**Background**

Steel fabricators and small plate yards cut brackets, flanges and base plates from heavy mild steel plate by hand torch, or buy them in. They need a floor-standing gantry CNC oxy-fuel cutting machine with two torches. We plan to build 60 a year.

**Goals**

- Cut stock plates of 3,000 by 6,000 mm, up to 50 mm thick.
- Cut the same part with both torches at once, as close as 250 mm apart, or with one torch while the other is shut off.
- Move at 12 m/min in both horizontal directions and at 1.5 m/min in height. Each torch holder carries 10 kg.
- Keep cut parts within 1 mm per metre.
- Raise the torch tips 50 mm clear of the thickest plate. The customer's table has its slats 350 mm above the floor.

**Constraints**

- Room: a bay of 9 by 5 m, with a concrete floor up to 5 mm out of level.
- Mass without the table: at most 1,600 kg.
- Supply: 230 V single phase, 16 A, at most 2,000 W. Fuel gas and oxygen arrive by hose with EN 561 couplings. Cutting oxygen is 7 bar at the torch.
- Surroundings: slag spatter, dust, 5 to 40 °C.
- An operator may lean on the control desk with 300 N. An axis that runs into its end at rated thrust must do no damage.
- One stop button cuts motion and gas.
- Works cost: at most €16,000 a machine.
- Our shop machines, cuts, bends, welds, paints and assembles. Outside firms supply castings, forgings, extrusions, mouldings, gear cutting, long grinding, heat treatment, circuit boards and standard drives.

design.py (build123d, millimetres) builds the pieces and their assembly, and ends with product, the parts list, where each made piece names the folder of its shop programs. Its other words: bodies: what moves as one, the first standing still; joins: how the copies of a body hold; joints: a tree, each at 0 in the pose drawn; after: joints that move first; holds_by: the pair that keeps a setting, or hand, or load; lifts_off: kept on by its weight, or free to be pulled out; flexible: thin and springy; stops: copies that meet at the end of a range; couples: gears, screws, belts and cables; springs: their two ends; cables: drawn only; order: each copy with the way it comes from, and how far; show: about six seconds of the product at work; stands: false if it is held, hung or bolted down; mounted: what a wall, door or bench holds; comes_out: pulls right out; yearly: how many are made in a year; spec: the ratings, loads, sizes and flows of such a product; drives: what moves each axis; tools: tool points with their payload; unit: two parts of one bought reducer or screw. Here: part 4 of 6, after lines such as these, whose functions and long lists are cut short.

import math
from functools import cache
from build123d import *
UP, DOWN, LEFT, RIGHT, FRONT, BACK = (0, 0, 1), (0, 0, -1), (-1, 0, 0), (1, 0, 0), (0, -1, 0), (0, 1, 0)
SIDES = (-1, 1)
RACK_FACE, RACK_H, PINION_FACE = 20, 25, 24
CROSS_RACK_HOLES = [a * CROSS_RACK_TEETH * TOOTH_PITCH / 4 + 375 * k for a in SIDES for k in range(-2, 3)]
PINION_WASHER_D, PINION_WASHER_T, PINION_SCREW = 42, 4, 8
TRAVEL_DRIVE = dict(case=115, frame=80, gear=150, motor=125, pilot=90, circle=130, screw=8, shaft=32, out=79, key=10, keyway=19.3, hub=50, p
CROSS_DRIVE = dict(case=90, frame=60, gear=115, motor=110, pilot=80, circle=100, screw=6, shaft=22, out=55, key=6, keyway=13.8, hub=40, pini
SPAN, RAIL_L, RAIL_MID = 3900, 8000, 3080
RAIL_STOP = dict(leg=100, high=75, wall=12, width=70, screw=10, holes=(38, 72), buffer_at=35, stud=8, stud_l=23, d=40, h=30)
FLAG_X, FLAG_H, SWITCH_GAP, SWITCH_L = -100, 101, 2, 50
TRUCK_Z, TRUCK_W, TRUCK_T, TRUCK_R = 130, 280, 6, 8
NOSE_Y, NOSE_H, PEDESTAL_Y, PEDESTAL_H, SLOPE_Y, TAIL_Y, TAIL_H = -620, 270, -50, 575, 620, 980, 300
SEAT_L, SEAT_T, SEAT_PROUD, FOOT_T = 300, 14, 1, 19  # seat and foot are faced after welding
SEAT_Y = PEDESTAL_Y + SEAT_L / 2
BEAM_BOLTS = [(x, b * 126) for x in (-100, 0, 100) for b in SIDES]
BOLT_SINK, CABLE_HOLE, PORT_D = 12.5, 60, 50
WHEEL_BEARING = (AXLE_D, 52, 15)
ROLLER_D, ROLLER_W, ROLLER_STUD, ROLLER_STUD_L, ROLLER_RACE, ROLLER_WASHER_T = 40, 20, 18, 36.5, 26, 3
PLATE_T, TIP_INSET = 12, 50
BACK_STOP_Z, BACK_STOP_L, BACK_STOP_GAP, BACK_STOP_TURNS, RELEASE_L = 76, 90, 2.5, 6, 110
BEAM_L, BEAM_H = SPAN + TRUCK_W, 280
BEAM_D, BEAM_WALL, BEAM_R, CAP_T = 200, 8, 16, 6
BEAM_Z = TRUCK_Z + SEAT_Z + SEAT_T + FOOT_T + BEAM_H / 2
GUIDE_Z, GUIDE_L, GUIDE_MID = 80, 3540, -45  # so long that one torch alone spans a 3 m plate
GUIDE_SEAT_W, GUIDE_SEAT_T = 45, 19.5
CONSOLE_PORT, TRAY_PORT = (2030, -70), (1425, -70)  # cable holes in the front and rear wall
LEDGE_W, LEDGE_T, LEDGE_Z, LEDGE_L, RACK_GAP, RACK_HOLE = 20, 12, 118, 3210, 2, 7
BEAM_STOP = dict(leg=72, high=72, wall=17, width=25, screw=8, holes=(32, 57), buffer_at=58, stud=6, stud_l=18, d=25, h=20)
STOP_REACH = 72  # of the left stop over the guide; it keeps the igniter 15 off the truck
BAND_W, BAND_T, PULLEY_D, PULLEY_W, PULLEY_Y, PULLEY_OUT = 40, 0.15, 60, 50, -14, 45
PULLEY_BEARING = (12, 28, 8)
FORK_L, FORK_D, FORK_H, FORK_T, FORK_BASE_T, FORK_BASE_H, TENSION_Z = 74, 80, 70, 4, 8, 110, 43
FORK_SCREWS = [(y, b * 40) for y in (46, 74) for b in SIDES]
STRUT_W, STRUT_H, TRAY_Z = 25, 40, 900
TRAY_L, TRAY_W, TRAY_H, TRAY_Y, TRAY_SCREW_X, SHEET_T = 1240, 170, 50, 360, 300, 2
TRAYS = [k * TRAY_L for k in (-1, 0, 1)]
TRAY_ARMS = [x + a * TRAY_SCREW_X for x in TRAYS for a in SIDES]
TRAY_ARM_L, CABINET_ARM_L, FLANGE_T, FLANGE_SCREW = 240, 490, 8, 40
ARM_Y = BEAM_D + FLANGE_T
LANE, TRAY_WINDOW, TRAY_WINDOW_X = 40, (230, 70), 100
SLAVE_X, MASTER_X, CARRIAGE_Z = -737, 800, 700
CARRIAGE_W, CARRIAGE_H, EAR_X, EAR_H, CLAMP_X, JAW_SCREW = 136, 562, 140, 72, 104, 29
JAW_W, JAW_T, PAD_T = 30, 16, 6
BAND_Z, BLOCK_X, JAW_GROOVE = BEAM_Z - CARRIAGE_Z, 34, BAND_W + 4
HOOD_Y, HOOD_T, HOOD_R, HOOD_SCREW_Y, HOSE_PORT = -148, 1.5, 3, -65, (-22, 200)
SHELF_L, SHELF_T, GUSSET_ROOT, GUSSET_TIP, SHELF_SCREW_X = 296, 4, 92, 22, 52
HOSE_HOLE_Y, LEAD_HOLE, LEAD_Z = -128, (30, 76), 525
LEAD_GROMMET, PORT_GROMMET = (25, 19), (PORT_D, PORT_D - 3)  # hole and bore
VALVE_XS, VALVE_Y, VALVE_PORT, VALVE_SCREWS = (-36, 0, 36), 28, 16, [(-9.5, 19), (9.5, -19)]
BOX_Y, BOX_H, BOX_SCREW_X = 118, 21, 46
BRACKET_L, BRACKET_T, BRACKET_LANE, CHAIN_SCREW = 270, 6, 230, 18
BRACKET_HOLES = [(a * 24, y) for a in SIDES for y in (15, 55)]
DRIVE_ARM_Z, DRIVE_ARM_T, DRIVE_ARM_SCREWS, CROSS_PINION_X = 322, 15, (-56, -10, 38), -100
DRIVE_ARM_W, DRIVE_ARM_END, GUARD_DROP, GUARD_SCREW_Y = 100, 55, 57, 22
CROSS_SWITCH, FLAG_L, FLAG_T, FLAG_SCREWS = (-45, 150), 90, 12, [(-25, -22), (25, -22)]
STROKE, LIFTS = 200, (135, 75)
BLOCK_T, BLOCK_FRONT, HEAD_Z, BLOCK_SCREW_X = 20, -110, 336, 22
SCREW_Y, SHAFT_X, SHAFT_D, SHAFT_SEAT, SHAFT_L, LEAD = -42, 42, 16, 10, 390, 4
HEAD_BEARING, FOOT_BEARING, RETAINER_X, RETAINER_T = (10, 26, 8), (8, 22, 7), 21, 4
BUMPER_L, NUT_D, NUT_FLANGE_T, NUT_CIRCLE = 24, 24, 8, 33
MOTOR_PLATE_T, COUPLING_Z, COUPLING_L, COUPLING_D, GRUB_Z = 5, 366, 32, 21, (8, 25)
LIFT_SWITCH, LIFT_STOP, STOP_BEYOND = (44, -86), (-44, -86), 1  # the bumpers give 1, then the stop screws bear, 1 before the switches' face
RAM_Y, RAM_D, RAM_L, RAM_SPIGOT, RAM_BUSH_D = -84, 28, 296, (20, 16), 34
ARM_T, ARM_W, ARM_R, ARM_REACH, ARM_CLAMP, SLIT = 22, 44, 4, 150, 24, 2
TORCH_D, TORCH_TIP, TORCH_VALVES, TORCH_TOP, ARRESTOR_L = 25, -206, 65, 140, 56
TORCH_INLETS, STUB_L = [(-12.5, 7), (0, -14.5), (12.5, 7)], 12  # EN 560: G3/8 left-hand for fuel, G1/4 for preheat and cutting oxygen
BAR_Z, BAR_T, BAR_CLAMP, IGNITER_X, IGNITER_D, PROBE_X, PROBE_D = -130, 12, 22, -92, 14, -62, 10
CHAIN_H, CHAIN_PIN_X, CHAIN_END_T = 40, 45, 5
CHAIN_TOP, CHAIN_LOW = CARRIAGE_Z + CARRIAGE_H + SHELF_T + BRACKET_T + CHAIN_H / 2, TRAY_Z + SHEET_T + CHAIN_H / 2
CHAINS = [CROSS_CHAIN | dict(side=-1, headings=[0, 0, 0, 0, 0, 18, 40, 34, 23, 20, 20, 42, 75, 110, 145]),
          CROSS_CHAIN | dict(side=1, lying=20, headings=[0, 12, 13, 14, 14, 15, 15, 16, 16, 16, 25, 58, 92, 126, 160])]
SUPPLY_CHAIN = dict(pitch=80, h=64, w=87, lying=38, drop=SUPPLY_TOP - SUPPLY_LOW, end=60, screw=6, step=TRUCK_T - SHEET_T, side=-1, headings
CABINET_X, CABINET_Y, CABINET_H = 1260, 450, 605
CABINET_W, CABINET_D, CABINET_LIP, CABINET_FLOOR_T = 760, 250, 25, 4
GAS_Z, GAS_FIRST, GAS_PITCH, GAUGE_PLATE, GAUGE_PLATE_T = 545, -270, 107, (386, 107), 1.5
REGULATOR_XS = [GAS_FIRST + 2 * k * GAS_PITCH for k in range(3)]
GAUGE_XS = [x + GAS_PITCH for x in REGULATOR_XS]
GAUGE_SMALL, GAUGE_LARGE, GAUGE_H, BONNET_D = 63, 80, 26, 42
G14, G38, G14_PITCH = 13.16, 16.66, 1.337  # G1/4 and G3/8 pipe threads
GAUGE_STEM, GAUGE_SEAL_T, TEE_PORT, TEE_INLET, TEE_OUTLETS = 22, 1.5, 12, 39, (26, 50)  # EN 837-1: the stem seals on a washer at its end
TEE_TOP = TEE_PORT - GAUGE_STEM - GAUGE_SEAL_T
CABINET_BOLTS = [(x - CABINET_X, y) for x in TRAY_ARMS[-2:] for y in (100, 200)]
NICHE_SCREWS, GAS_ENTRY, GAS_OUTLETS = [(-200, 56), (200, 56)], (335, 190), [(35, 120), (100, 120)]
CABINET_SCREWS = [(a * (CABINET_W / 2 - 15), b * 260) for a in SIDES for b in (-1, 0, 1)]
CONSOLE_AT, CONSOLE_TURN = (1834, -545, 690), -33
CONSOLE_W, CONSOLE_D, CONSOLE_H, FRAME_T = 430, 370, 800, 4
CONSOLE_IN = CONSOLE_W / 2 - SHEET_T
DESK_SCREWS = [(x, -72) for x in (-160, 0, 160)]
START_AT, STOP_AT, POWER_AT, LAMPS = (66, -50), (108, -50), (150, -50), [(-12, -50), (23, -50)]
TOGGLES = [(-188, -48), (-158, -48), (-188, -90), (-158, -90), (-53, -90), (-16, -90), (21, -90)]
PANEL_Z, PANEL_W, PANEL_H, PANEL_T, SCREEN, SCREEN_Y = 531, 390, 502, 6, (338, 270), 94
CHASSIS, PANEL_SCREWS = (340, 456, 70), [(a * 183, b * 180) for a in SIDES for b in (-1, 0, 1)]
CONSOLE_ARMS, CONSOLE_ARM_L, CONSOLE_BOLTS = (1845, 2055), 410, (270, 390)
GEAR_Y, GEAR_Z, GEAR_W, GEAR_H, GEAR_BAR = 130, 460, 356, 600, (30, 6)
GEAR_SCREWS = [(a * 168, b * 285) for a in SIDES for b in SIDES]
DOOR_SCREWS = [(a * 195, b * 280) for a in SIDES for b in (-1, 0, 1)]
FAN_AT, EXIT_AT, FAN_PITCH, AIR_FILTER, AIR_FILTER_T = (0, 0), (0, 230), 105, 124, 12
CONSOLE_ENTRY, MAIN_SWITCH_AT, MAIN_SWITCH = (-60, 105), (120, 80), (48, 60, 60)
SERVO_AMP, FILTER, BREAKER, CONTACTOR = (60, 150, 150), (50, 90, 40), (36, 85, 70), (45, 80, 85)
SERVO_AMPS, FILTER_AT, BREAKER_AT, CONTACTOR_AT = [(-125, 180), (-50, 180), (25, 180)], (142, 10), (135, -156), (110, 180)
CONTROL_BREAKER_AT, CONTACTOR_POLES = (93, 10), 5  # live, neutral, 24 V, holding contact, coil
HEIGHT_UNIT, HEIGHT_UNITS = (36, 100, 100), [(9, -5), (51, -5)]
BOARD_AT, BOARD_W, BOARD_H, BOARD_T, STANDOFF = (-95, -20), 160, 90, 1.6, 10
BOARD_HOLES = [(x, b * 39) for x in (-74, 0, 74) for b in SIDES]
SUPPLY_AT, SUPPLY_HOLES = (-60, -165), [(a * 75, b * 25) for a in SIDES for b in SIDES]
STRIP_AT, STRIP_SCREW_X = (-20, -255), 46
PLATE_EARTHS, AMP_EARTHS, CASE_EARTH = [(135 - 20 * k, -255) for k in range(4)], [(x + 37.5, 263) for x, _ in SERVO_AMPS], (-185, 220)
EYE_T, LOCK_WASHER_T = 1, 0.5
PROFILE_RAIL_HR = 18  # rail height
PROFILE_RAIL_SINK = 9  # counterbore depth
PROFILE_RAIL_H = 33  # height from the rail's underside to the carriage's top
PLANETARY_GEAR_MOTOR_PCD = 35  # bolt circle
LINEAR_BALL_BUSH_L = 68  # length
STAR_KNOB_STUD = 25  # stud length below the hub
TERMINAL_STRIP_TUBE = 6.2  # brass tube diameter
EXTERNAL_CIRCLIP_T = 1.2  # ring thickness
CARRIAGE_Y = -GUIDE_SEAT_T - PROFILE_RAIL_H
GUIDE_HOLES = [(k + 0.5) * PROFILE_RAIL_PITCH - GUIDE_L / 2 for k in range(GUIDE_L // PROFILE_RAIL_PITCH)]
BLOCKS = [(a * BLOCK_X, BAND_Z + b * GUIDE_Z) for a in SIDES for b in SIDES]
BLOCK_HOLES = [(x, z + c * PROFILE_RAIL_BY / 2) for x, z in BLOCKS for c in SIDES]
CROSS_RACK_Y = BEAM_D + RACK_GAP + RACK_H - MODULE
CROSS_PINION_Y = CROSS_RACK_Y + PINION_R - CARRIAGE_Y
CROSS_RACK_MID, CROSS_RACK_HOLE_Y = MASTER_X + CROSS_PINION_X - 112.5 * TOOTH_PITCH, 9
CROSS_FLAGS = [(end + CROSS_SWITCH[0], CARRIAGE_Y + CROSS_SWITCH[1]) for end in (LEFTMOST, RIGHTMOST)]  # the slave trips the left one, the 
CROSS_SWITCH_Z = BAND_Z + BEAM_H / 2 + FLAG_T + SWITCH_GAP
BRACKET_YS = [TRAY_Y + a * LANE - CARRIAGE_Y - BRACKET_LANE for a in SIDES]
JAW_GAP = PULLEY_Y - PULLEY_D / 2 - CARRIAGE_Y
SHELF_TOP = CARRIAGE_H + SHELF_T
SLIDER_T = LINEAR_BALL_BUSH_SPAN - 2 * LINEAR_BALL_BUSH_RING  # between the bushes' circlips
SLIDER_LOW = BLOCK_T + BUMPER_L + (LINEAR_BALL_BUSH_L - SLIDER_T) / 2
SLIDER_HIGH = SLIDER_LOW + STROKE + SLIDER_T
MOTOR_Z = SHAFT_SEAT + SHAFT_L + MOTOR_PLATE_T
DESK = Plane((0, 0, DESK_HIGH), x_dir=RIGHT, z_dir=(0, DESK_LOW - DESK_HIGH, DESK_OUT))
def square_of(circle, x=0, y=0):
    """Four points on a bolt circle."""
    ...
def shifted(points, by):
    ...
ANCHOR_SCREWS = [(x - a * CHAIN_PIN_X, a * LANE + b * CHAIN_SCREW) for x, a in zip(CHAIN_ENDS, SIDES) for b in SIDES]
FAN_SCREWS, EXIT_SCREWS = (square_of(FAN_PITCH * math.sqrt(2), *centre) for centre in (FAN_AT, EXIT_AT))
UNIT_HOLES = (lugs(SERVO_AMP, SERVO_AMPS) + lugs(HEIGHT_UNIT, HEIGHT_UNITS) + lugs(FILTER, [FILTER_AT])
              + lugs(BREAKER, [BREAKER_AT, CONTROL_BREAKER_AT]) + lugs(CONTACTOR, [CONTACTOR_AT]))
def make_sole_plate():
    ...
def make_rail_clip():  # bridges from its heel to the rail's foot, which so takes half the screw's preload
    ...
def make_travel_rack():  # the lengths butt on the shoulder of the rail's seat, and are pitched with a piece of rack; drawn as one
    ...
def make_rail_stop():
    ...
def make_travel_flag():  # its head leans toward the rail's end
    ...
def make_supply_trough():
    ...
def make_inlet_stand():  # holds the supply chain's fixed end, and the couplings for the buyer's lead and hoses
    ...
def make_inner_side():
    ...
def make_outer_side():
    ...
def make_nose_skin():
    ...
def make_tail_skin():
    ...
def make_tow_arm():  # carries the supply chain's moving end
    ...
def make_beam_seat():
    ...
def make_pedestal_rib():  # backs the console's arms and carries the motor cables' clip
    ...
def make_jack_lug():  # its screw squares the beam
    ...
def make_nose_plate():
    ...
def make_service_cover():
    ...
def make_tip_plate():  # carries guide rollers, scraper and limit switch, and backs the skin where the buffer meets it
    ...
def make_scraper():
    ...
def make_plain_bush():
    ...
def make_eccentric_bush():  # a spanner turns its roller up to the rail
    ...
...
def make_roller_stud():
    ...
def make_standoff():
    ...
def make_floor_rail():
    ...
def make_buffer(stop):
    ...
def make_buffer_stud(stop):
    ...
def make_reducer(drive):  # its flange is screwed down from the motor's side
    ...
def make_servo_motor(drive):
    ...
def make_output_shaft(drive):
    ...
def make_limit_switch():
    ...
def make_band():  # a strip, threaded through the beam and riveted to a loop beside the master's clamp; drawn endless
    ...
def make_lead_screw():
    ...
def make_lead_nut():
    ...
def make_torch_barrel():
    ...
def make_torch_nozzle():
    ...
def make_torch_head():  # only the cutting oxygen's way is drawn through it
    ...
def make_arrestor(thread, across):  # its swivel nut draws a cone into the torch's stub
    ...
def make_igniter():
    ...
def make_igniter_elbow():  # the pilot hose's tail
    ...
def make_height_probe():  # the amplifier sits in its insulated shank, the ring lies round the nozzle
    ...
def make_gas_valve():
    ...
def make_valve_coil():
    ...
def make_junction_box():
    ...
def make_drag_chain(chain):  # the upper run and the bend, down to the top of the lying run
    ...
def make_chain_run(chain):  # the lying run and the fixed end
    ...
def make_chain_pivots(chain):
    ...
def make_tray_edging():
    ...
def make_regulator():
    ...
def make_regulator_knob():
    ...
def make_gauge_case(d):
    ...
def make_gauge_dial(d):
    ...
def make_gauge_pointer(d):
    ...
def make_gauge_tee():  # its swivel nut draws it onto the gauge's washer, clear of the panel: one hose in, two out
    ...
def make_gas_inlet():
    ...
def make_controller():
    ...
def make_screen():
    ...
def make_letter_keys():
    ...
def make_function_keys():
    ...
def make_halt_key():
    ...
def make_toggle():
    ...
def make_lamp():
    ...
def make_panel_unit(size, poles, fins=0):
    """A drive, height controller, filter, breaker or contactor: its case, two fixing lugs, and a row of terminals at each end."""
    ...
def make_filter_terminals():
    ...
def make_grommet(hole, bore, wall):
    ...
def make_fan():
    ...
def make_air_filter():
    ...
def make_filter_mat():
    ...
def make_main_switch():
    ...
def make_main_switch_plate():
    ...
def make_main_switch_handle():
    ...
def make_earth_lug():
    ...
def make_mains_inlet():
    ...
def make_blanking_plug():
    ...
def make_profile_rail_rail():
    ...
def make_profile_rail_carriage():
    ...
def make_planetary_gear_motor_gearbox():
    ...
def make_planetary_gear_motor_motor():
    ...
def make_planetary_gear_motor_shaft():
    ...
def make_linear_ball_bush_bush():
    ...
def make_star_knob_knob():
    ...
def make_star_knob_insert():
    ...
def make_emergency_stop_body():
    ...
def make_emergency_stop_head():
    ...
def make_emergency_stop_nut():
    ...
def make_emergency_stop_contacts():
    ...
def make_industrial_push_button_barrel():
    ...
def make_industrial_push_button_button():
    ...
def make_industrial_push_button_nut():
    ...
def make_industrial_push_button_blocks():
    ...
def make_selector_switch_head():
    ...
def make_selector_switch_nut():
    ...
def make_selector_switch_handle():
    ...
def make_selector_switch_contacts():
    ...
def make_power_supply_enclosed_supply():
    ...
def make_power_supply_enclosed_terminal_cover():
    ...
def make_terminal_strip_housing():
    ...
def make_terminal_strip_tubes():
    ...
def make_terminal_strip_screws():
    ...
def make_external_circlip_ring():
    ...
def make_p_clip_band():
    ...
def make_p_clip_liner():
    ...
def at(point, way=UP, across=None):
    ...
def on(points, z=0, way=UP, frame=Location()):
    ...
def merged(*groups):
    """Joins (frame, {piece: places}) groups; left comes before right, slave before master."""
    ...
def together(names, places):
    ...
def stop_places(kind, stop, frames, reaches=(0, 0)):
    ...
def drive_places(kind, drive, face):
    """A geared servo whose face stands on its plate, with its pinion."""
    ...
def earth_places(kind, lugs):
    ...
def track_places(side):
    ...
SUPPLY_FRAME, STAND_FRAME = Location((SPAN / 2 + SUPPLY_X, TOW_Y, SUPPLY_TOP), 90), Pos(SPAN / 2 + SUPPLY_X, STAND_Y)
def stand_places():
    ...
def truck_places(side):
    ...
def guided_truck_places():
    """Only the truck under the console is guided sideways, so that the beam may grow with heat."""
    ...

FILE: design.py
def beam_places():
    ends = [Location((a * BEAM_L / 2, 0, 0), (0, 90 - 90 * a, 0)) for a in SIDES]
    pins = [Location((a * (BEAM_L / 2 + PULLEY_OUT), PULLEY_Y, 0), 90 - 90 * a) for a in SIDES]
    feet = [Pos(a * SPAN / 2, SEAT_Y, -BEAM_H / 2 - FOOT_T) for a in SIDES]
    guides = [at((GUIDE_MID, 0, b * GUIDE_Z), FRONT, RIGHT) for b in SIDES]
    tray = Pos(0, TRAY_Y, TRAY_Z - BEAM_Z)
    flanges = [at((x, BEAM_D, TRAY_Z - STRUT_H / 2 - BEAM_Z), BACK, LEFT) for x in TRAY_ARMS]
    flags = on(CROSS_FLAGS, BEAM_H / 2)
    return {
        "Beam": [Pos()],
        "Diaphragm": [Pos(a * (SPAN - TRUCK_W) / 2, BEAM_D / 2 + 0.5, -0.5) for a in SIDES],
        **together(("Beam cap", "Fork base"), ends),
        "Beam foot": feet,
        "Beam bolt": [p for f in feet for p in on(BEAM_BOLTS, FOOT_T - BOLT_SINK, UP, f)],
        "Guide seat": guides,
        "Guide rail": [f * Pos(Z=GUIDE_SEAT_T) for f in guides],
        "Guide screw": [p for f in guides for p in on([(x, 0) for x in GUIDE_HOLES], GUIDE_SEAT_T + PROFILE_RAIL_HR - PROFILE_RAIL_SINK, UP, f)],
        **stop_places("Beam", BEAM_STOP, [at((GUIDE_MID + a * (GUIDE_L / 2 + BEAM_STOP["h"]), 0, GUIDE_Z), FRONT, (a, 0, 0)) for a in SIDES], (STOP_REACH, 0)),
        "Rack ledge": [Pos(CROSS_RACK_MID, BEAM_D, LEDGE_Z)],
        "Cross rack": [at((CROSS_RACK_MID, CROSS_RACK_Y, LEDGE_Z + RACK_FACE / 2), BACK, RIGHT)],
        "Cross rack screw": on([(CROSS_RACK_MID + x, BEAM_D + RACK_GAP + CROSS_RACK_HOLE_Y) for x in CROSS_RACK_HOLES], LEDGE_Z + RACK_FACE),
        "Cross flag": flags,
        "Flag screw": [p for f in flags for p in on(FLAG_SCREWS, FLAG_T, UP, f)],
        "Beam grommet": [at((CONSOLE_PORT[0], 0, CONSOLE_PORT[1]), BACK), at((TRAY_PORT[0], BEAM_D, TRAY_PORT[1]), FRONT), *[f * Pos(Z=FOOT_T) for f in feet]],
        "Pulley fork": [f * Pos(FORK_BASE_T, PULLEY_Y, 0) for f in ends],
        "Fork screw": [f * at((FORK_BASE_T, y, z), RIGHT) for f in ends for y, z in FORK_SCREWS],
        "Pulley pin": pins,
        "Band pulley": [f * Pos(Z=-PULLEY_W / 2) for f in pins],
        **together(("Pulley bearing inner", "Pulley bearing outer"), [f * Pos(Z=z) for f in pins for z in (-PULLEY_W / 2, PULLEY_W / 2 - PULLEY_BEARING[2])]),
        "Pulley spacer": [f * at((0, 0, b * PULLEY_W / 2), (0, 0, b)) for f in pins for b in SIDES],
        "Pulley sleeve": [f * Pos(Z=PULLEY_BEARING[2] - PULLEY_W / 2) for f in pins],
        "Tension screw": [f * at((50 + FORK_BASE_T - PULLEY_OUT, 0, b * TENSION_Z), RIGHT) for f in pins for b in SIDES],
        "Band": [Pos(Y=PULLEY_Y)],
        "Arm flange": flanges,
        "Flange screw": [p for f in flanges for p in on([(0, b * FLANGE_SCREW) for b in SIDES], FLANGE_T, UP, f)],
        "Tray arm": on([(x, ARM_Y) for x in TRAY_ARMS[:-2]], TRAY_Z - BEAM_Z),
        "Cabinet arm": on([(x, ARM_Y) for x in TRAY_ARMS[-2:]], TRAY_Z - BEAM_Z),
        "Chain tray": [tray * Location((x, 0, 0), 180 * (x < 0)) for x in TRAYS],  # the left one is turned round, so that no chain rolls over its window
        "Tray screw": on([(x, 0) for x in TRAY_ARMS], SHEET_T, UP, tray),
        "Tray edging": [tray * Pos(TRAYS[2] + TRAY_WINDOW_X, -LANE)],
        **{f"{name.title()} chain run": [Pos(Z=-BEAM_Z) * f] for name, f in zip(CARRIAGE_NAMES, CHAIN_FRAMES)},
        "Anchor screw": on(ANCHOR_SCREWS, SHEET_T + CHAIN_END_T, UP, tray),
        "Anchor nut": on(ANCHOR_SCREWS, 0, DOWN, tray),
    }

def carriage_places(k):
    bracket, arm = Pos(0, BRACKET_YS[k], SHELF_TOP), ("Switch arm", "Drive arm")[k]
    screw_axis, stop = Location((0, SCREW_Y, 0), -90), STOP_BEYOND + HEX_HEADS[8][1]
    top, valves = HEAD_Z + BLOCK_T, on([(x, VALVE_Y) for x in VALVE_XS], SHELF_TOP + PLATE_T)
    return {
        **together(("Carriage plate", "Lifter foot", "Lifter hood"), [Pos()]),
        "Guide block": [at((x, PROFILE_RAIL_H, z), FRONT, RIGHT) for x, z in BLOCKS],
        "Block screw": [at((x, -PLATE_T, z), FRONT) for x, z in BLOCK_HOLES],
        "Band jaw": [at((CLAMP_X, 0, BAND_Z), FRONT, UP)],
        "Band pad": [at((CLAMP_X, JAW_GAP - BAND_T, BAND_Z), FRONT, UP)],
        "Jaw screw": [at((CLAMP_X, -PLATE_T, BAND_Z + b * JAW_SCREW), FRONT) for b in SIDES],
        **together(("Clamp knob", "Clamp stud"), [at((CLAMP_X, JAW_GAP - BAND_T - PAD_T - STAR_KNOB_STUD, BAND_Z), FRONT)]),
        "Lifter head": [Pos(Z=HEAD_Z)],
        "Lifter screw": [at((a * BLOCK_SCREW_X, 0, z + BLOCK_T / 2), BACK) for a in SIDES for z in (0, HEAD_Z)],
        "Ram bush": [Pos(Y=RAM_Y)],
        "Guide shaft": on(SHAFTS, SHAFT_SEAT),
        "Shaft foot screw": on(SHAFTS, 0, DOWN),
        "Shaft top screw": on(SHAFTS, MOTOR_Z),
        "Lift bumper": on(SHAFTS, BLOCK_T) + on(SHAFTS, HEAD_Z - BUMPER_L),
        "Lift stop": on([LIFT_STOP], SLIDER_LOW - stop) + on([LIFT_STOP], SLIDER_HIGH + stop, DOWN),
        "Lift stop nut": on([LIFT_STOP], BLOCK_T) + on([LIFT_STOP], HEAD_Z, DOWN),
        "Lift switch": on([LIFT_SWITCH], SLIDER_LOW - SWITCH_GAP, DOWN) + on([LIFT_SWITCH], SLIDER_HIGH + SWITCH_GAP),
        "Lift switch nut": on([LIFT_SWITCH], BLOCK_T) + on([LIFT_SWITCH], HEAD_Z, DOWN),
        **together(("Foot bearing inner", "Foot bearing outer"), [screw_axis * Pos(Z=BLOCK_T - FOOT_BEARING[2])]),
        **together(("Head bearing inner", "Head bearing outer"), [screw_axis * Pos(Z=top - HEAD_BEARING[2])]),
        "Bearing retainer": [Pos(0, SCREW_Y, top)],
        "Retainer screw": on([(a * RETAINER_X, SCREW_Y) for a in SIDES], top + RETAINER_T),
        "Lead screw": [screw_axis],
        "Bearing nut": [screw_axis * Pos(Z=top)],
        "Coupling": [screw_axis * Pos(Z=COUPLING_Z)],
        "Coupling screw": [screw_axis * at((11, 0, COUPLING_Z + z), RIGHT) for z in GRUB_Z],
        "Motor plate": [Pos(0, SCREW_Y, MOTOR_Z - MOTOR_PLATE_T)],
        **together(("Lift gearbox", "Lift motor", "Lift motor shaft"), [screw_axis * at((0, 0, MOTOR_Z), DOWN, RIGHT)]),
        "Lift motor screw": on(square_of(PLANETARY_GEAR_MOTOR_PCD), MOTOR_Z - MOTOR_PLATE_T, DOWN, screw_axis),
        "Hood screw": [at((a * CARRIAGE_W / 2, HOOD_SCREW_Y, z + BLOCK_T / 2), (a, 0, 0)) for a in SIDES for z in (0, HEAD_Z)],
        "Shelf": [Pos(Z=CARRIAGE_H)],
        "Hood grommet": [at((HOSE_PORT[0], HOOD_Y, HOSE_PORT[1]), BACK)],
        "Hose grommet": on([(x, HOSE_HOLE_Y) for x in VALVE_XS], SHELF_TOP, DOWN),
        "Lead grommet": on([LEAD_HOLE], SHELF_TOP, DOWN),
        "Valve plate": [Pos(Z=SHELF_TOP)],
        "Shelf screw": on([(a * SHELF_SCREW_X, -PLATE_T / 2) for a in SIDES], SHELF_TOP + PLATE_T),
        **together(("Gas valve", "Valve coil"), valves),
        "Valve screw": [p for f in valves for p in on(VALVE_SCREWS, 26, UP, f)],
        "Junction box": [Pos(0, BOX_Y, SHELF_TOP)],
        "Box screw": on([(a * BOX_SCREW_X, BOX_Y) for a in SIDES], SHELF_TOP + BOX_H),
        "Chain bracket": [bracket],
        "Bracket screw": on(BRACKET_HOLES, BRACKET_T, UP, bracket),
        **together((f"{CARRIAGE_NAMES[k].title()} chain", f"{CARRIAGE_NAMES[k].title()} chain pivots"), [CARRIAGE_FRAMES[k].inverse() * CHAIN_FRAMES[k]]),
        "Chain screw": on([(0, BRACKET_LANE + b * CHAIN_SCREW) for b in SIDES], BRACKET_T + CHAIN_END_T, UP, bracket),
        arm: [Pos(Z=DRIVE_ARM_Z)],
        f"{arm} screw": [at((x, -PLATE_T, DRIVE_ARM_Z + DRIVE_ARM_T / 2), FRONT) for x in DRIVE_ARM_SCREWS[:2 + k]],
        "Cross switch": on([CROSS_SWITCH], CROSS_SWITCH_Z),
        "Cross switch nut": on([CROSS_SWITCH], DRIVE_ARM_Z + DRIVE_ARM_T),
    }


def cross_drive_places():
    return {
        **drive_places("Cross", CROSS_DRIVE, Pos(Z=DRIVE_ARM_T)),
        "Pinion guard": [Pos()],
        "Guard screw": [at((a * (DRIVE_ARM_W / 2 + HOOD_T), GUARD_SCREW_Y, DRIVE_ARM_T / 2), (a, 0, 0)) for a in SIDES],
    }


ARM_FRAME = Pos(0, RAM_Y, ARM_T - RAM_L)
TORCH_FRAME = ARM_FRAME * Pos(Y=-ARM_REACH)


def slide_places():
    bar = TORCH_FRAME * Pos(Z=BAR_Z)
    return {
        "Slider": [Pos()],
        "Ball bush": on(SHAFTS, (SLIDER_T - LINEAR_BALL_BUSH_L) / 2),
        "Bush circlip": on(SHAFTS, -EXTERNAL_CIRCLIP_T) + on(SHAFTS, SLIDER_T),
        "Lead nut": [Pos(0, SCREW_Y, SLIDER_T)],
        "Lead nut screw": on(square_of(NUT_CIRCLE, 0, SCREW_Y), SLIDER_T + NUT_FLANGE_T),
        "Ram": [Pos(0, RAM_Y, -RAM_L)],
        "Ram screw": [Pos(0, RAM_Y, SLIDER_T)],
        "Torch arm": [ARM_FRAME],
        "Arm screw": [ARM_FRAME * at((ARM_W / 2, y, -ARM_T / 2), RIGHT) for y in (ARM_CLAMP, -ARM_REACH - ARM_CLAMP)],
        **together(("Torch barrel", "Torch nozzle", "Torch head"), [TORCH_FRAME]),
        "Fuel arrestor": on(TORCH_INLETS[:1], TORCH_TOP, UP, TORCH_FRAME),
        "Arrestor": on(TORCH_INLETS[1:], TORCH_TOP, UP, TORCH_FRAME),
        "Igniter bar": [bar],
        "Bar screw": [bar * at((BAR_CLAMP, -17, BAR_T / 2), FRONT)],
        **together(("Igniter", "Igniter elbow"), [bar * Pos(X=IGNITER_X)]),
        "Height probe": [bar * Pos(X=PROBE_X)],
        "Bar set screw": [bar * at((x, 0.05 - d / 2 - 10, BAR_T / 2), FRONT) for x, d in ((IGNITER_X, IGNITER_D), (PROBE_X, PROBE_D))],
    }


def cabinet_places():
    def front(xs):
        return [at((x, -GAUGE_PLATE_T * (x > CABINET_W / 2 - GAUGE_PLATE[0]), GAS_Z), FRONT, RIGHT) for x in xs]

    def behind(xs):
        return [at((x, SHEET_T, GAS_Z), FRONT, RIGHT) for x in xs]

    back = at((0, CABINET_D, CABINET_H / 2), BACK, LEFT)
    return {
        **together(("Cabinet shell", "Cabinet floor", "Niche"), [Pos()]),
        "Cabinet roof": [Pos(Z=CABINET_H - SHEET_T)],
        "Niche screw": on(NICHE_SCREWS, CABINET_FLOOR_T + SHEET_T),
        "Cabinet bolt": on(CABINET_BOLTS, CABINET_FLOOR_T),
        "Gauge plate": [Pos(Z=GAS_Z)],
        **together(("Regulator", "Regulator knob"), behind(REGULATOR_XS)),
        "Regulator nut": front(REGULATOR_XS),
        **together(("Fuel gauge", "Fuel gauge dial", "Fuel gauge pointer"), front(GAUGE_XS[:1])),
        **together(("Oxygen gauge", "Oxygen gauge dial", "Oxygen gauge pointer"), front(GAUGE_XS[1:])),
        "Gauge nut": [f * at((0, 0, 0), DOWN) for f in behind(GAUGE_XS)],
        "Gauge seal": [f * Pos(Z=-GAUGE_STEM - GAUGE_SEAL_T) for f in front(GAUGE_XS)],
        "Gauge tee": [f * Pos(Z=TEE_TOP) for f in front(GAUGE_XS)],
        "Cabinet grommet": on([*GAS_OUTLETS, GAS_ENTRY]),
        "Cabinet nut": on(CABINET_SCREWS, -SHEET_T, DOWN, back),
        "Cabinet back": [back],
        "Cabinet screw": on(CABINET_SCREWS, HOOD_T, UP, back),
    }


PANEL, GEAR, DOOR = at((0, 0, PANEL_Z), FRONT, RIGHT), at((0, GEAR_Y, GEAR_Z), BACK, LEFT), at((0, CONSOLE_D, GEAR_Z), BACK, LEFT)
MAIN_SWITCH_FRAME = at((MAIN_SWITCH_AT[0], CONSOLE_D, MAIN_SWITCH_AT[1]), BACK, LEFT)
# Earth lugs for the mains lead, the 24 V supply, the case and the truck, one for each servo drive, and the one on the case itself
CONSOLE_LUGS = [*[GEAR * Pos(*p) for p in PLATE_EARTHS], *[GEAR * Location((*p, 0), 180) for p in AMP_EARTHS], Pos(*CASE_EARTH, FRAME_T)]
CONTROLLER = ("Controller", "Screen", "Letter keys", "Function keys", "Halt key")


def console_places():
    desk, board = DESK.location, shifted(BOARD_HOLES, BOARD_AT)
    return {
        "Console side": [Pos(X=-CONSOLE_W / 2), Pos(X=CONSOLE_IN)],
        **together(("Console hood", "Console floor", "Console desk", "Desk bar"), [Pos()]),
        "Console frame": [Pos(Y=CONSOLE_D)],
        "Console bolt": on([(x, PEDESTAL_Y - y) for x in CONSOLE_ARMS for y in CONSOLE_BOLTS], CONSOLE_AT[2] + FRAME_T, UP, CONSOLE_FRAME.inverse()),
        "Desk washer": on(DESK_SCREWS, -SHEET_T, DOWN),
        "Desk screw": on(DESK_SCREWS, -SHEET_T - LOCK_WASHER_T, DOWN),
        **together([f"Stop button {p}" for p in ("body", "head", "nut", "contacts")], on([STOP_AT], frame=desk)),
        **together([f"Start button {p}" for p in ("barrel", "cap", "nut", "contacts")], on([START_AT], frame=desk)),
        **together([f"Power switch {p}" for p in ("head", "handle", "nut", "contacts")], on([POWER_AT], frame=desk)),
        "Toggle": on(TOGGLES, -SHEET_T, UP, desk),
        "Lamp": on(LAMPS, frame=desk),
        "Panel nut": on(TOGGLES, frame=desk) + on(LAMPS, -SHEET_T, DOWN, desk),
        **together(CONTROLLER, [PANEL]),
        "Controller screw": on(PANEL_SCREWS, -SHEET_T, DOWN, PANEL),
        "Gear bar": on([(0, y) for _, y in GEAR_SCREWS[:2]], -FRAME_T, UP, GEAR),
        "Gear plate": [GEAR],
        "Gear screw": on(GEAR_SCREWS, frame=GEAR),
        "Servo drive": on(SERVO_AMPS, frame=GEAR),
        "Height controller": on(HEIGHT_UNITS, frame=GEAR),
        **together(("Mains filter", "Filter terminals"), on([FILTER_AT], frame=GEAR)),
        "Breaker": on([BREAKER_AT], frame=GEAR),
        "Control breaker": on([CONTROL_BREAKER_AT], frame=GEAR),
        "Contactor": on([CONTACTOR_AT], frame=GEAR),
        "Unit screw": on(UNIT_HOLES, 3, UP, GEAR),
        **together(("Power supply", "Power supply flap"), on([SUPPLY_AT], frame=GEAR)),
        "Supply washer": on(shifted(SUPPLY_HOLES, SUPPLY_AT), -FRAME_T, DOWN, GEAR),
        "Supply screw": on(shifted(SUPPLY_HOLES, SUPPLY_AT), -FRAME_T - LOCK_WASHER_T, DOWN, GEAR),
        "Standoff": on(board, frame=GEAR),
        "Relay board": on([BOARD_AT], STANDOFF, UP, GEAR),
        "Board screw": on(board, STANDOFF + BOARD_T, UP, GEAR),
        **together(("Terminal strip", "Terminal tubes", "Terminal screws"), on([STRIP_AT], frame=GEAR)),
        "Strip screw": on(shifted([(a * STRIP_SCREW_X, 0) for a in SIDES], STRIP_AT), TERMINAL_STRIP_TUBE + 2, UP, GEAR),
        **earth_places("Earth", CONSOLE_LUGS),
        "Console grommet": [at((CONSOLE_ENTRY[0], CONSOLE_D, CONSOLE_ENTRY[1]), FRONT)],
        **together(("Main switch", "Main switch plate", "Main switch handle"), [MAIN_SWITCH_FRAME]),
        "Console back": [DOOR],
        "Back washer": on(DOOR_SCREWS, HOOD_T, UP, DOOR),
        "Back screw": on(DOOR_SCREWS, HOOD_T + LOCK_WASHER_T, UP, DOOR),
        "Fan": on([FAN_AT], 0, DOWN, DOOR),
        **together(("Air filter", "Filter mat"), on([FAN_AT, EXIT_AT], HOOD_T, UP, DOOR)),
        "Fan screw": on(FAN_SCREWS + EXIT_SCREWS, HOOD_T + AIR_FILTER_T, UP, DOOR),
        "Filter nut": on(EXIT_SCREWS, 0, DOWN, DOOR),
    }


CARRIAGE_NAMES, TRUCK_NAMES = ("slave", "master"), ("left", "right")
TRUCK_FRAMES = [Pos(a * SPAN / 2, 0, TRUCK_Z) for a in SIDES]
CARRIAGE_FRAMES = [Pos(x, CARRIAGE_Y, CARRIAGE_Z) for x in (SLAVE_X, MASTER_X)]
CHAIN_FRAMES = [Pos(x + a * CHAIN_PIN_X, TRAY_Y + a * LANE, CHAIN_TOP) for x, a in zip((SLAVE_X, MASTER_X), SIDES)]
SLIDE_FRAMES = [f * Pos(Z=SLIDER_LOW + lift) for f, lift in zip(CARRIAGE_FRAMES, LIFTS)]
CABINET_FRAME, CONSOLE_FRAME = Pos(CABINET_X, CABINET_Y, TRAY_Z), Location(CONSOLE_AT, CONSOLE_TURN)

TRACK = merged(*[(Pos(X=a * SPAN / 2), track_places(a)) for a in SIDES], (STAND_FRAME, stand_places()))
GANTRY = merged(*[(f, truck_places(a)) for f, a in zip(TRUCK_FRAMES, SIDES)], (TRUCK_FRAMES[1], guided_truck_places()),
                (Pos(Z=BEAM_Z), beam_places()), (CABINET_FRAME, cabinet_places()), (CONSOLE_FRAME, console_places()))
SLAVE = merged((CARRIAGE_FRAMES[0], carriage_places(0)))
MASTER = merged((CARRIAGE_FRAMES[1], carriage_places(1)), (CARRIAGE_FRAMES[1] * Pos(CROSS_PINION_X, CROSS_PINION_Y, DRIVE_ARM_Z), cross_drive_places()))
LINKS = {"track": TRACK, "gantry": GANTRY, "slave": SLAVE, "master": MASTER, **{f"torch {k + 1}": merged((f, slide_places())) for k, f in enumerate(SLIDE_FRAMES)}}
PLACES = merged(*[(Pos(), group) for group in LINKS.values()])


def placed(name, piece):
    return [place * piece for place in PLACES[name]]


if __name__ == "__main__":
    assembly = Compound(children=[
        *placed("Sole plate", make_sole_plate()),  # Sole plate
        *placed("Levelling screw", make_set_screw(12, 20)),  # Levelling screw
        *placed("Floor rail", make_floor_rail()),  # Floor rail
        *placed("Rail clip", make_rail_clip()),  # Rail clip
        *placed("Clip screw", make_cap_screw(10, 35)),  # Clip screw
        *placed("Travel rack", make_travel_rack()),  # Travel rack
        *placed("Travel rack screw", make_cap_screw(8, 20)),  # Travel rack screw
        *placed("Travel flag", make_travel_flag()),  # Travel flag
        *placed("Rail stop", make_rail_stop()),  # Rail stop
        *placed("Rail stop screw", make_cap_screw(10, 25)),  # Rail stop screw
        *placed("Rail buffer", make_buffer(RAIL_STOP)),  # Rail buffer
        *placed("Rail buffer stud", make_buffer_stud(RAIL_STOP)),  # Rail buffer stud
        *placed("Supply trough", make_supply_trough()),  # Supply trough
        *placed("Inlet stand", make_inlet_stand()),  # Inlet stand
        *placed("Supply chain run", make_chain_run(SUPPLY_CHAIN)),  # Supply chain run
        *placed("Supply chain", make_drag_chain(SUPPLY_CHAIN)),  # Supply chain
        *placed("Supply chain screw", make_button_screw(6, 10)),  # Supply chain screw
        *placed("Mains inlet", make_mains_inlet()),  # Mains inlet
        *placed("Fuel inlet", make_gas_inlet()),  # Fuel inlet
        *placed("Oxygen inlet", make_gas_inlet()),  # Oxygen inlet
        *placed("Inlet nut", make_nut(G14, 19, 6)),  # Inlet nut
        *placed("Stand earth lug", make_earth_lug()),  # Stand earth lug
        *placed("Stand earth washer", make_washer(4.3, 8, LOCK_WASHER_T)),  # Stand earth washer
        *placed("Stand earth screw", make_cap_screw(4, 6)),  # Stand earth screw
        *placed("Inner side", make_inner_side()),  # Inner side
        *placed("Outer side", make_outer_side()),  # Outer side
        *placed("Nose skin", make_nose_skin()),  # Nose skin
        *placed("Tail skin", make_tail_skin()),  # Tail skin
        *placed("Beam seat", make_beam_seat()),  # Beam seat
        *placed("Pedestal rib", make_pedestal_rib()),  # Pedestal rib
        *placed("Cable clip", make_p_clip_band()),  # Cable clip
        *placed("Cable clip liner", make_p_clip_liner()),  # Cable clip liner
        *placed("Cable clip screw", make_cap_screw(5, 10)),  # Cable clip screw
        *placed("Jack lug", make_jack_lug()),  # Jack lug
        *placed("Jack screw", make_cap_screw(10, 35)),  # Jack screw
        *placed("Tip plate", make_tip_plate()),  # Tip plate
        *placed("Scraper", make_scraper()),  # Scraper
        *placed("Scraper screw", make_cap_screw(5, 12)),  # Scraper screw
        *placed("Axle boss", make_axle_boss()),  # Axle boss
        *placed("Inner sleeve", make_inner_sleeve()),  # Inner sleeve
        *placed("Middle sleeve", make_middle_sleeve()),  # Middle sleeve
        *placed("Outer sleeve", make_outer_sleeve()),  # Outer sleeve
        *placed("Wheel", make_wheel()),  # Wheel
        *placed("Wheel bearing inner", make_inner_ring(*WHEEL_BEARING)),  # Wheel bearing inner
        *placed("Wheel bearing outer", make_outer_ring(*WHEEL_BEARING)),  # Wheel bearing outer
        *placed("Axle", make_axle()),  # Axle
        *placed("Axle screw", make_button_screw(5, 10)),  # Axle screw
        *placed("Drive floor", make_drive_floor()),  # Drive floor
        *placed("Spring lug", make_spring_lug()),  # Spring lug
        *placed("Swing plate", make_swing_plate()),  # Swing plate
        *placed("Spring post", make_spring_post()),  # Spring post
        *placed("Shoulder screw", make_shoulder_screw()),  # Shoulder screw
        *placed("Mesh spring", make_mesh_spring()),  # Mesh spring
        *placed("Release screw", make_hex_screw(10, RELEASE_L)),  # Release screw
        *placed("Release nut", make_nut(10, 16, 8.4)),  # Release nut
        *placed("Back stop screw", make_hex_screw(10, BACK_STOP_L)),  # Back stop screw
        *placed("Back stop nut", make_nut(10, 16, 8.4)),  # Back stop nut
        *placed("Bonding lug", make_earth_lug()),  # Bonding lug
        *placed("Bonding washer", make_washer(4.3, 8, LOCK_WASHER_T)),  # Bonding washer
        *placed("Bonding screw", make_cap_screw(4, 6)),  # Bonding screw
        *placed("Travel reducer", make_reducer(TRAVEL_DRIVE)),  # Travel reducer
        *placed("Travel motor", make_servo_motor(TRAVEL_DRIVE)),  # Travel motor
        *placed("Travel shaft", make_output_shaft(TRAVEL_DRIVE)),  # Travel shaft
        *placed("Travel reducer screw", make_cap_screw(8, 20)),  # Travel reducer screw
        *placed("Travel pinion", make_travel_pinion()),  # Travel pinion
        *placed("Pinion washer", make_pinion_washer()),  # Pinion washer
        *placed("Travel pinion screw", make_cap_screw(PINION_SCREW, 20)),  # Travel pinion screw
        *placed("Nose plate", make_nose_plate()),  # Nose plate
        *placed("Nose screw", make_button_screw(5, 8)),  # Nose screw
        *placed("Service cover", make_service_cover()),  # Service cover
        *placed("Service screw", make_button_screw(5, 8)),  # Service screw
        *placed("Blanking plug", make_blanking_plug()),  # Blanking plug
        *placed("Tail grommet", make_grommet(*PORT_GROMMET, TRUCK_T)),  # Tail grommet
        *placed("Tow arm", make_tow_arm()),  # Tow arm
        *placed("Eccentric bush", make_eccentric_bush()),  # Eccentric bush
        *placed("Plain bush", make_plain_bush()),  # Plain bush
        *placed("Roller inner", make_roller_stud()),  # Roller inner
        *placed("Roller outer", sleeve(ROLLER_D, ROLLER_RACE + 0.1, ROLLER_W, 1)),  # Roller outer
        *placed("Roller washer", make_washer(19, 34, ROLLER_WASHER_T)),  # Roller washer
        *placed("Roller nut", make_nut(ROLLER_STUD, 27, 9)),  # Roller nut
        *placed("Travel switch", make_limit_switch()),  # Travel switch
        *placed("Travel switch nut", make_nut(12, 18, 6)),  # Travel switch nut
        *placed("Console arm", make_console_arm()),  # Console arm
        *placed("Earth lug", make_earth_lug()),  # Earth lug
        *placed("Earth washer", make_washer(4.3, 8, LOCK_WASHER_T)),  # Earth washer
        *placed("Earth screw", make_cap_screw(4, 6)),  # Earth screw
        *placed("Beam", make_beam()),  # Beam
        *placed("Diaphragm", make_diaphragm()),  # Diaphragm
        *placed("Beam cap", make_beam_cap()),  # Beam cap
        *placed("Fork base", make_fork_base()),  # Fork base
        *placed("Beam foot", make_beam_foot()),  # Beam foot
        *placed("Beam bolt", make_cap_screw(12, 25)),  # Beam bolt
        *placed("Guide seat", make_guide_seat()),  # Guide seat
        *placed("Guide rail", make_profile_rail_rail()),  # Guide rail
        *placed("Guide screw", make_cap_screw(6, 20)),  # Guide screw
        *placed("Beam stop", make_beam_stop()),  # Beam stop
        *placed("Long stop", make_long_stop()),  # Long stop
        *placed("Beam stop screw", make_cap_screw(8, 25)),  # Beam stop screw
        *placed("Beam buffer", make_buffer(BEAM_STOP)),  # Beam buffer
        *placed("Beam buffer stud", make_buffer_stud(BEAM_STOP)),  # Beam buffer stud
        *placed("Rack ledge", make_rack_ledge()),  # Rack ledge
        *placed("Cross rack", make_cross_rack()),  # Cross rack
        *placed("Cross rack screw", make_cap_screw(6, 30)),  # Cross rack screw
        *placed("Cross flag", make_cross_flag()),  # Cross flag
        *placed("Flag screw", make_sunk_screw(5, 20)),  # Flag screw
        *placed("Beam grommet", make_grommet(*PORT_GROMMET, BEAM_WALL)),  # Beam grommet
        *placed("Pulley fork", make_pulley_fork()),  # Pulley fork
        *placed("Fork screw", make_cap_screw(6, 16)),  # Fork screw
        *placed("Pulley pin", make_pulley_pin()),  # Pulley pin
        *placed("Band pulley", make_band_pulley()),  # Band pulley
        *placed("Pulley bearing inner", make_inner_ring(*PULLEY_BEARING)),  # Pulley bearing inner
        *placed("Pulley bearing outer", make_outer_ring(*PULLEY_BEARING)),  # Pulley bearing outer
        *placed("Pulley spacer", make_pulley_spacer()),  # Pulley spacer
        *placed("Pulley sleeve", make_pulley_sleeve()),  # Pulley sleeve
        *placed("Tension screw", make_hex_screw(5, 50)),  # Tension screw
        *placed("Band", make_band()),  # Band
        *placed("Arm flange", make_arm_flange()),  # Arm flange
        *placed("Flange screw", make_cap_screw(8, 16)),  # Flange screw
        *placed("Tray arm", make_tray_arm()),  # Tray arm
        *placed("Cabinet arm", make_cabinet_arm()),  # Cabinet arm
        *placed("Chain tray", make_chain_tray()),  # Chain tray
        *placed("Tray screw", make_button_screw(6, 10)),  # Tray screw
        *placed("Tray edging", make_tray_edging()),  # Tray edging
        *placed("Slave chain run", make_chain_run(CHAINS[0])),  # Slave chain run
        *placed("Master chain run", make_chain_run(CHAINS[1])),  # Master chain run
        *placed("Anchor screw", make_button_screw(5, 16)),  # Anchor screw
        *placed("Anchor nut", make_nut(5, 8, 4.7)),  # Anchor nut
        *placed("Cabinet shell", make_cabinet_shell()),  # Cabinet shell
        *placed("Cabinet floor", make_cabinet_floor()),  # Cabinet floor
        *placed("Niche", make_niche()),  # Niche
        *placed("Cabinet roof", make_cabinet_roof()),  # Cabinet roof
        *placed("Niche screw", make_button_screw(4, 6)),  # Niche screw
        *placed("Cabinet bolt", make_cap_screw(8, 16)),  # Cabinet bolt
        *placed("Gauge plate", make_gauge_plate()),  # Gauge plate
        *placed("Regulator", make_regulator()),  # Regulator
        *placed("Regulator knob", make_regulator_knob()),  # Regulator knob
        *placed("Regulator nut", make_nut(BONNET_D, 50, 8)),  # Regulator nut
        *placed("Fuel gauge", make_gauge_case(GAUGE_SMALL)),  # Fuel gauge
        *placed("Fuel gauge dial", make_gauge_dial(GAUGE_SMALL)),  # Fuel gauge dial
        *placed("Fuel gauge pointer", make_gauge_pointer(GAUGE_SMALL)),  # Fuel gauge pointer
        *placed("Oxygen gauge", make_gauge_case(GAUGE_LARGE)),  # Oxygen gauge
        *placed("Oxygen gauge dial", make_gauge_dial(GAUGE_LARGE)),  # Oxygen gauge dial
        *placed("Oxygen gauge pointer", make_gauge_pointer(GAUGE_LARGE)),  # Oxygen gauge pointer
        *placed("Gauge nut", make_nut(G14, 19, 6)),  # Gauge nut
        *placed("Gauge seal", make_washer(5.5, 11, GAUGE_SEAL_T)),  # Gauge seal
        *placed("Gauge tee", make_gauge_tee()),  # Gauge tee
        *placed("Cabinet grommet", make_grommet(*PORT_GROMMET, CABINET_FLOOR_T)),  # Cabinet grommet
        *placed("Cabinet nut", make_clinch_nut()),  # Cabinet nut
        *placed("Cabinet back", make_cabinet_back()),  # Cabinet back
        *placed("Cabinet screw", make_button_screw(4, 6)),  # Cabinet screw
        *placed("Console side", make_console_side()),  # Console side
        *placed("Console hood", make_console_hood()),  # Console hood
        *placed("Console floor", make_console_floor()),  # Console floor
        *placed("Console desk", make_console_desk()),  # Console desk
        *placed("Desk bar", make_desk_bar()),  # Desk bar
        *placed("Console frame", make_console_frame()),  # Console frame
        *placed("Console bolt", make_cap_screw(8, 16)),  # Console bolt
        *placed("Desk washer", make_washer(4.3, 8, LOCK_WASHER_T)),  # Desk washer
        *placed("Desk screw", make_button_screw(4, 8)),  # Desk screw
        *placed("Stop button body", make_emergency_stop_body()),  # Stop button body
        *placed("Stop button head", make_emergency_stop_head()),  # Stop button head
        *placed("Stop button nut", make_emergency_stop_nut()),  # Stop button nut
        *placed("Stop button contacts", make_emergency_stop_contacts()),  # Stop button contacts
        *placed("Start button barrel", make_industrial_push_button_barrel()),  # Start button barrel
        *placed("Start button cap", make_industrial_push_button_button()),  # Start button cap
        *placed("Start button nut", make_industrial_push_button_nut()),  # Start button nut
        *placed("Start button contacts", make_industrial_push_button_blocks()),  # Start button contacts
        *placed("Power switch head", make_selector_switch_head()),  # Power switch head
        *placed("Power switch handle", make_selector_switch_handle()),  # Power switch handle
        *placed("Power switch nut", make_selector_switch_nut()),  # Power switch nut
        *placed("Power switch contacts", make_selector_switch_contacts()),  # Power switch contacts
        *placed("Toggle", make_toggle()),  # Toggle
        *placed("Lamp", make_lamp()),  # Lamp
        *placed("Panel nut", make_nut(12, 14, 2.5)),  # Panel nut
        *placed("Controller", make_controller()),  # Controller
        *placed("Screen", make_screen()),  # Screen
        *placed("Letter keys", make_letter_keys()),  # Letter keys
        *placed("Function keys", make_function_keys()),  # Function keys
        *placed("Halt key", make_halt_key()),  # Halt key
        *placed("Controller screw", make_cap_screw(4, 6)),  # Controller screw
        *placed("Gear bar", make_gear_bar()),  # Gear bar
        *placed("Gear plate", make_gear_plate()),  # Gear plate
        *placed("Gear screw", make_cap_screw(6, 10)),  # Gear screw
        *placed("Servo drive", make_panel_unit(SERVO_AMP, 3, 15)),  # Servo drive
        *placed("Height controller", make_panel_unit(HEIGHT_UNIT, 4)),  # Height controller
        *placed("Mains filter", make_panel_unit(FILTER, 2)),  # Mains filter
        *placed("Filter terminals", make_filter_terminals()),  # Filter terminals
        *placed("Breaker", make_panel_unit(BREAKER, 2)),  # Breaker
        *placed("Control breaker", make_panel_unit(BREAKER, 2)),  # Control breaker
        *placed("Contactor", make_panel_unit(CONTACTOR, CONTACTOR_POLES)),  # Contactor
        *placed("Unit screw", make_cap_screw(4, 8)),  # Unit screw
        *placed("Power supply", make_power_supply_enclosed_supply()),  # Power supply
        *placed("Power supply flap", make_power_supply_enclosed_terminal_cover()),  # Power supply flap
        *placed("Supply washer", make_washer(4.3, 8, LOCK_WASHER_T)),  # Supply washer
        *placed("Supply screw", make_button_screw(4, 8)),  # Supply screw
        *placed("Standoff", make_standoff()),  # Standoff
        *placed("Relay board", make_relay_board()),  # Relay board
        *placed("Board screw", make_cap_screw(3, 6)),  # Board screw
        *placed("Terminal strip", make_terminal_strip_housing()),  # Terminal strip
        *placed("Terminal tubes", make_terminal_strip_tubes()),  # Terminal tubes
        *placed("Terminal screws", make_terminal_strip_screws()),  # Terminal screws
        *placed("Strip screw", make_cap_screw(3, 12)),  # Strip screw
        *placed("Console grommet", make_grommet(*PORT_GROMMET, FRAME_T)),  # Console grommet
        *placed("Main switch", make_main_switch()),  # Main switch
        *placed("Main switch plate", make_main_switch_plate()),  # Main switch plate
        *placed("Main switch handle", make_main_switch_handle()),  # Main switch handle
        *placed("Console back", make_console_back()),  # Console back
        *placed("Back washer", make_washer(4.3, 8, LOCK_WASHER_T)),  # Back washer
        *placed("Back screw", make_button_screw(4, 6)),  # Back screw
        *placed("Fan", make_fan()),  # Fan

        *placed("Air filter", make_air_filter()),  # Air filter
        *placed("Filter mat", make_filter_mat()),  # Filter mat
        *placed("Filter nut", make_nut(4, 7, 3.2)),  # Filter nut
        *placed("Fan screw", make_button_screw(4, 20)),  # Fan screw
        *placed("Carriage plate", make_carriage_plate()),  # Carriage plate
        *placed("Lifter foot", make_lifter_foot()),  # Lifter foot
        *placed("Lifter hood", make_lifter_hood()),  # Lifter hood
        *placed("Guide block", make_profile_rail_carriage()),  # Guide block
        *placed("Block screw", make_cap_screw(6, 20)),  # Block screw
        *placed("Band jaw", make_band_jaw()),  # Band jaw
        *placed("Band pad", make_band_pad()),  # Band pad
        *placed("Jaw screw", make_cap_screw(5, 25)),  # Jaw screw
        *placed("Clamp knob", make_star_knob_knob()),  # Clamp knob
        *placed("Clamp stud", make_star_knob_insert()),  # Clamp stud
        *placed("Lifter head", make_lifter_head()),  # Lifter head
        *placed("Lifter screw", make_cap_screw(6, 25)),  # Lifter screw
        *placed("Ram bush", make_ram_bush()),  # Ram bush
        *placed("Guide shaft", make_guide_shaft()),  # Guide shaft
        *placed("Shaft foot screw", make_cap_screw(6, 20)),  # Shaft foot screw
        *placed("Shaft top screw", make_cap_screw(6, 16)),  # Shaft top screw
        *placed("Lift bumper", make_washer(SHAFT_D - 0.5, 26, BUMPER_L)),  # Lift bumper
        *placed("Lift stop", make_hex_screw(8, 40)),  # Lift stop
        *placed("Lift stop nut", make_nut(8, 13, 6.8)),  # Lift stop nut
        *placed("Lift switch", make_limit_switch()),  # Lift switch
        *placed("Lift switch nut", make_nut(12, 18, 6)),  # Lift switch nut
        *placed("Foot bearing inner", make_inner_ring(*FOOT_BEARING)),  # Foot bearing inner
        *placed("Foot bearing outer", make_outer_ring(*FOOT_BEARING)),  # Foot bearing outer
        *placed("Head bearing inner", make_inner_ring(*HEAD_BEARING)),  # Head bearing inner
        *placed("Head bearing outer", make_outer_ring(*HEAD_BEARING)),  # Head bearing outer
        *placed("Bearing retainer", make_bearing_retainer()),  # Bearing retainer
        *placed("Retainer screw", make_cap_screw(4, 12)),  # Retainer screw
        *placed("Lead screw", make_lead_screw()),  # Lead screw
        *placed("Bearing nut", make_nut(10, 16, 5)),  # Bearing nut
        *placed("Coupling", make_coupling()),  # Coupling
        *placed("Coupling screw", make_set_screw(5, 8)),  # Coupling screw
        *placed("Motor plate", make_motor_plate()),  # Motor plate
        *placed("Lift gearbox", make_planetary_gear_motor_gearbox()),  # Lift gearbox
        *placed("Lift motor", make_planetary_gear_motor_motor()),  # Lift motor
        *placed("Lift motor shaft", make_planetary_gear_motor_shaft()),  # Lift motor shaft
        *placed("Lift motor screw", make_cap_screw(4, 12)),  # Lift motor screw
        *placed("Hood screw", make_button_screw(4, 8)),  # Hood screw
        *placed("Shelf", make_shelf()),  # Shelf
        *placed("Hood grommet", make_grommet(*PORT_GROMMET, HOOD_T)),  # Hood grommet
        *placed("Hose grommet", make_grommet(*LEAD_GROMMET, SHELF_T)),  # Hose grommet
        *placed("Lead grommet", make_grommet(*LEAD_GROMMET, SHELF_T)),  # Lead grommet
        *placed("Valve plate", make_valve_plate()),  # Valve plate
        *placed("Shelf screw", make_cap_screw(5, 25)),  # Shelf screw
        *placed("Gas valve", make_gas_valve()),  # Gas valve
        *placed("Valve coil", make_valve_coil()),  # Valve coil
        *placed("Valve screw", make_cap_screw(4, 35)),  # Valve screw
        *placed("Junction box", make_junction_box()),  # Junction box
        *placed("Box screw", make_cap_screw(4, 25)),  # Box screw
        *placed("Chain bracket", make_chain_bracket()),  # Chain bracket
        *placed("Bracket screw", make_button_screw(4, 10)),  # Bracket screw
        *placed("Slave chain", make_drag_chain(CHAINS[0])),  # Slave chain
        *placed("Slave chain pivots", make_chain_pivots(CHAINS[0])),  # Slave chain pivots
        *placed("Chain screw", make_button_screw(5, 10)),  # Chain screw
        *placed("Switch arm", make_switch_arm()),  # Switch arm
        *placed("Switch arm screw", make_cap_screw(6, 25)),  # Switch arm screw
        *placed("Cross switch", make_limit_switch()),  # Cross switch
        *placed("Cross switch nut", make_nut(12, 18, 6)),  # Cross switch nut
        *placed("Master chain", make_drag_chain(CHAINS[1])),  # Master chain
        *placed("Master chain pivots", make_chain_pivots(CHAINS[1])),  # Master chain pivots
        *placed("Drive arm", make_drive_arm()),  # Drive arm
        *placed("Drive arm screw", make_cap_screw(6, 25)),  # Drive arm screw
        *placed("Cross reducer", make_reducer(CROSS_DRIVE)),  # Cross reducer
        *placed("Cross motor", make_servo_motor(CROSS_DRIVE)),  # Cross motor
        *placed("Cross shaft", make_output_shaft(CROSS_DRIVE)),  # Cross shaft
        *placed("Cross reducer screw", make_cap_screw(6, 20)),  # Cross reducer screw
        *placed("Cross pinion", make_cross_pinion()),  # Cross pinion
        *placed("Cross pinion screw", make_cap_screw(PINION_SCREW, 20)),  # Cross pinion screw
        *placed("Pinion guard", make_pinion_guard()),  # Pinion guard
        *placed("Guard screw", make_button_screw(4, 8)),  # Guard screw
        *placed("Slider", make_slider()),  # Slider
        *placed("Ball bush", make_linear_ball_bush_bush()),  # Ball bush
        *placed("Bush circlip", make_external_circlip_ring()),  # Bush circlip
        *placed("Lead nut", make_lead_nut()),  # Lead nut
        *placed("Lead nut screw", make_cap_screw(4, 16)),  # Lead nut screw
        *placed("Ram", make_ram()),  # Ram
        *placed("Ram screw", make_cap_screw(8, 40)),  # Ram screw
        *placed("Torch arm", make_torch_arm()),  # Torch arm
        *placed("Arm screw", make_cap_screw(6, 40)),  # Arm screw
        *placed("Torch barrel", make_torch_barrel()),  # Torch barrel
        *placed("Torch nozzle", make_torch_nozzle()),  # Torch nozzle
        *placed("Torch head", make_torch_head()),  # Torch head
        *placed("Fuel arrestor", make_arrestor(G38, 19)),  # Fuel arrestor
        *placed("Arrestor", make_arrestor(G14, 17)),  # Arrestor
        *placed("Igniter bar", make_igniter_bar()),  # Igniter bar
        *placed("Bar screw", make_cap_screw(5, 30)),  # Bar screw
        *placed("Igniter", make_igniter()),  # Igniter
        *placed("Igniter elbow", make_igniter_elbow()),  # Igniter elbow
        *placed("Height probe", make_height_probe()),  # Height probe
        *placed("Bar set screw", make_set_screw(5, 10)),  # Bar set screw
    ])


# Copies, bodies and joints


def copies(*names):
    return [f"{name}-{k + 1}" for name in names for k in range(len(PLACES[name]))]


def share(k, parts, *names):
    """The k-th of so many equal shares of each piece's copies."""
    return [c for name in names for c in copies(name)[k * len(PLACES[name]) // parts:(k + 1) * len(PLACES[name]) // parts]]


def half(k, *names):
    return share(k, 2, *names)


def place_of(copy):
    name, number = copy.rsplit("-", 1)
    return PLACES[name][int(number) - 1]


def numbers(vector, digits=4):
    return [round(v, digits) + 0.0 for v in vector]


def point(frame, local=(0, 0, 0)):
    return numbers((frame * Pos(*local)).position)


def axis_of(copy):
    return numbers(place_of(copy).z_axis.direction, 6)


# What turns within a link: (name, the body it turns on, its copies, the first of which gives the axis)
ROTORS = [
    *[(f"wheel {k + 1}", "gantry", share(k, 4, "Wheel", "Wheel bearing outer")) for k in range(4)],
    *[(f"guide roller {k + 1}", "gantry", share(k, 4, "Roller outer")) for k in range(4)],
    *[(f"{n} pinion", f"{n} drive", [*half(k, "Travel pinion", "Travel shaft", "Travel pinion screw"), f"Pinion washer-{k + 1}"]) for k, n in enumerate(TRUCK_NAMES)],
    *[(f"{n} pulley", "gantry", half(k, "Band pulley", "Pulley bearing outer")) for k, n in enumerate(TRUCK_NAMES)],
    ("cross pinion", "master", [*copies("Cross pinion", "Cross shaft", "Cross pinion screw"), "Pinion washer-3"]),
    *[(f"lead screw {k + 1}", n, half(k, "Coupling", "Coupling screw", "Lead screw", "Bearing nut", "Head bearing inner", "Foot bearing inner", "Lift motor shaft")) for k, n in enumerate(CARRIAGE_NAMES)],
]


def bodies():
    inner = {f"{n} drive": half(k, "Swing plate", "Spring post", "Release screw", "Release nut", "Travel reducer", "Travel motor", "Travel reducer screw") for k, n in enumerate(TRUCK_NAMES)}
    for k, (truck, carriage) in enumerate(zip(TRUCK_NAMES, CARRIAGE_NAMES)):
        inner[f"{truck} drive"] += share(2 * k, 4, "Bonding lug", "Bonding washer", "Bonding screw")
        inner |= {f"{truck} back stop": half(k, "Back stop screw", "Back stop nut"), f"{carriage} clamp": half(k, "Clamp knob", "Clamp stud")}
    inner |= {name: own for name, _, own in ROTORS}
    taken, left = {c for own in inner.values() for c in own}, {name: iter(copies(name)) for name in PLACES}
    links = {link: [next(left[name]) for name, places in group.items() for _ in places] for link, group in LINKS.items()}
    return {link: [c for c in own if c not in taken] for link, own in links.items()} | inner


BODIES = bodies()


def joined(how, one, others):
    return [[other, one, how] for other in others]
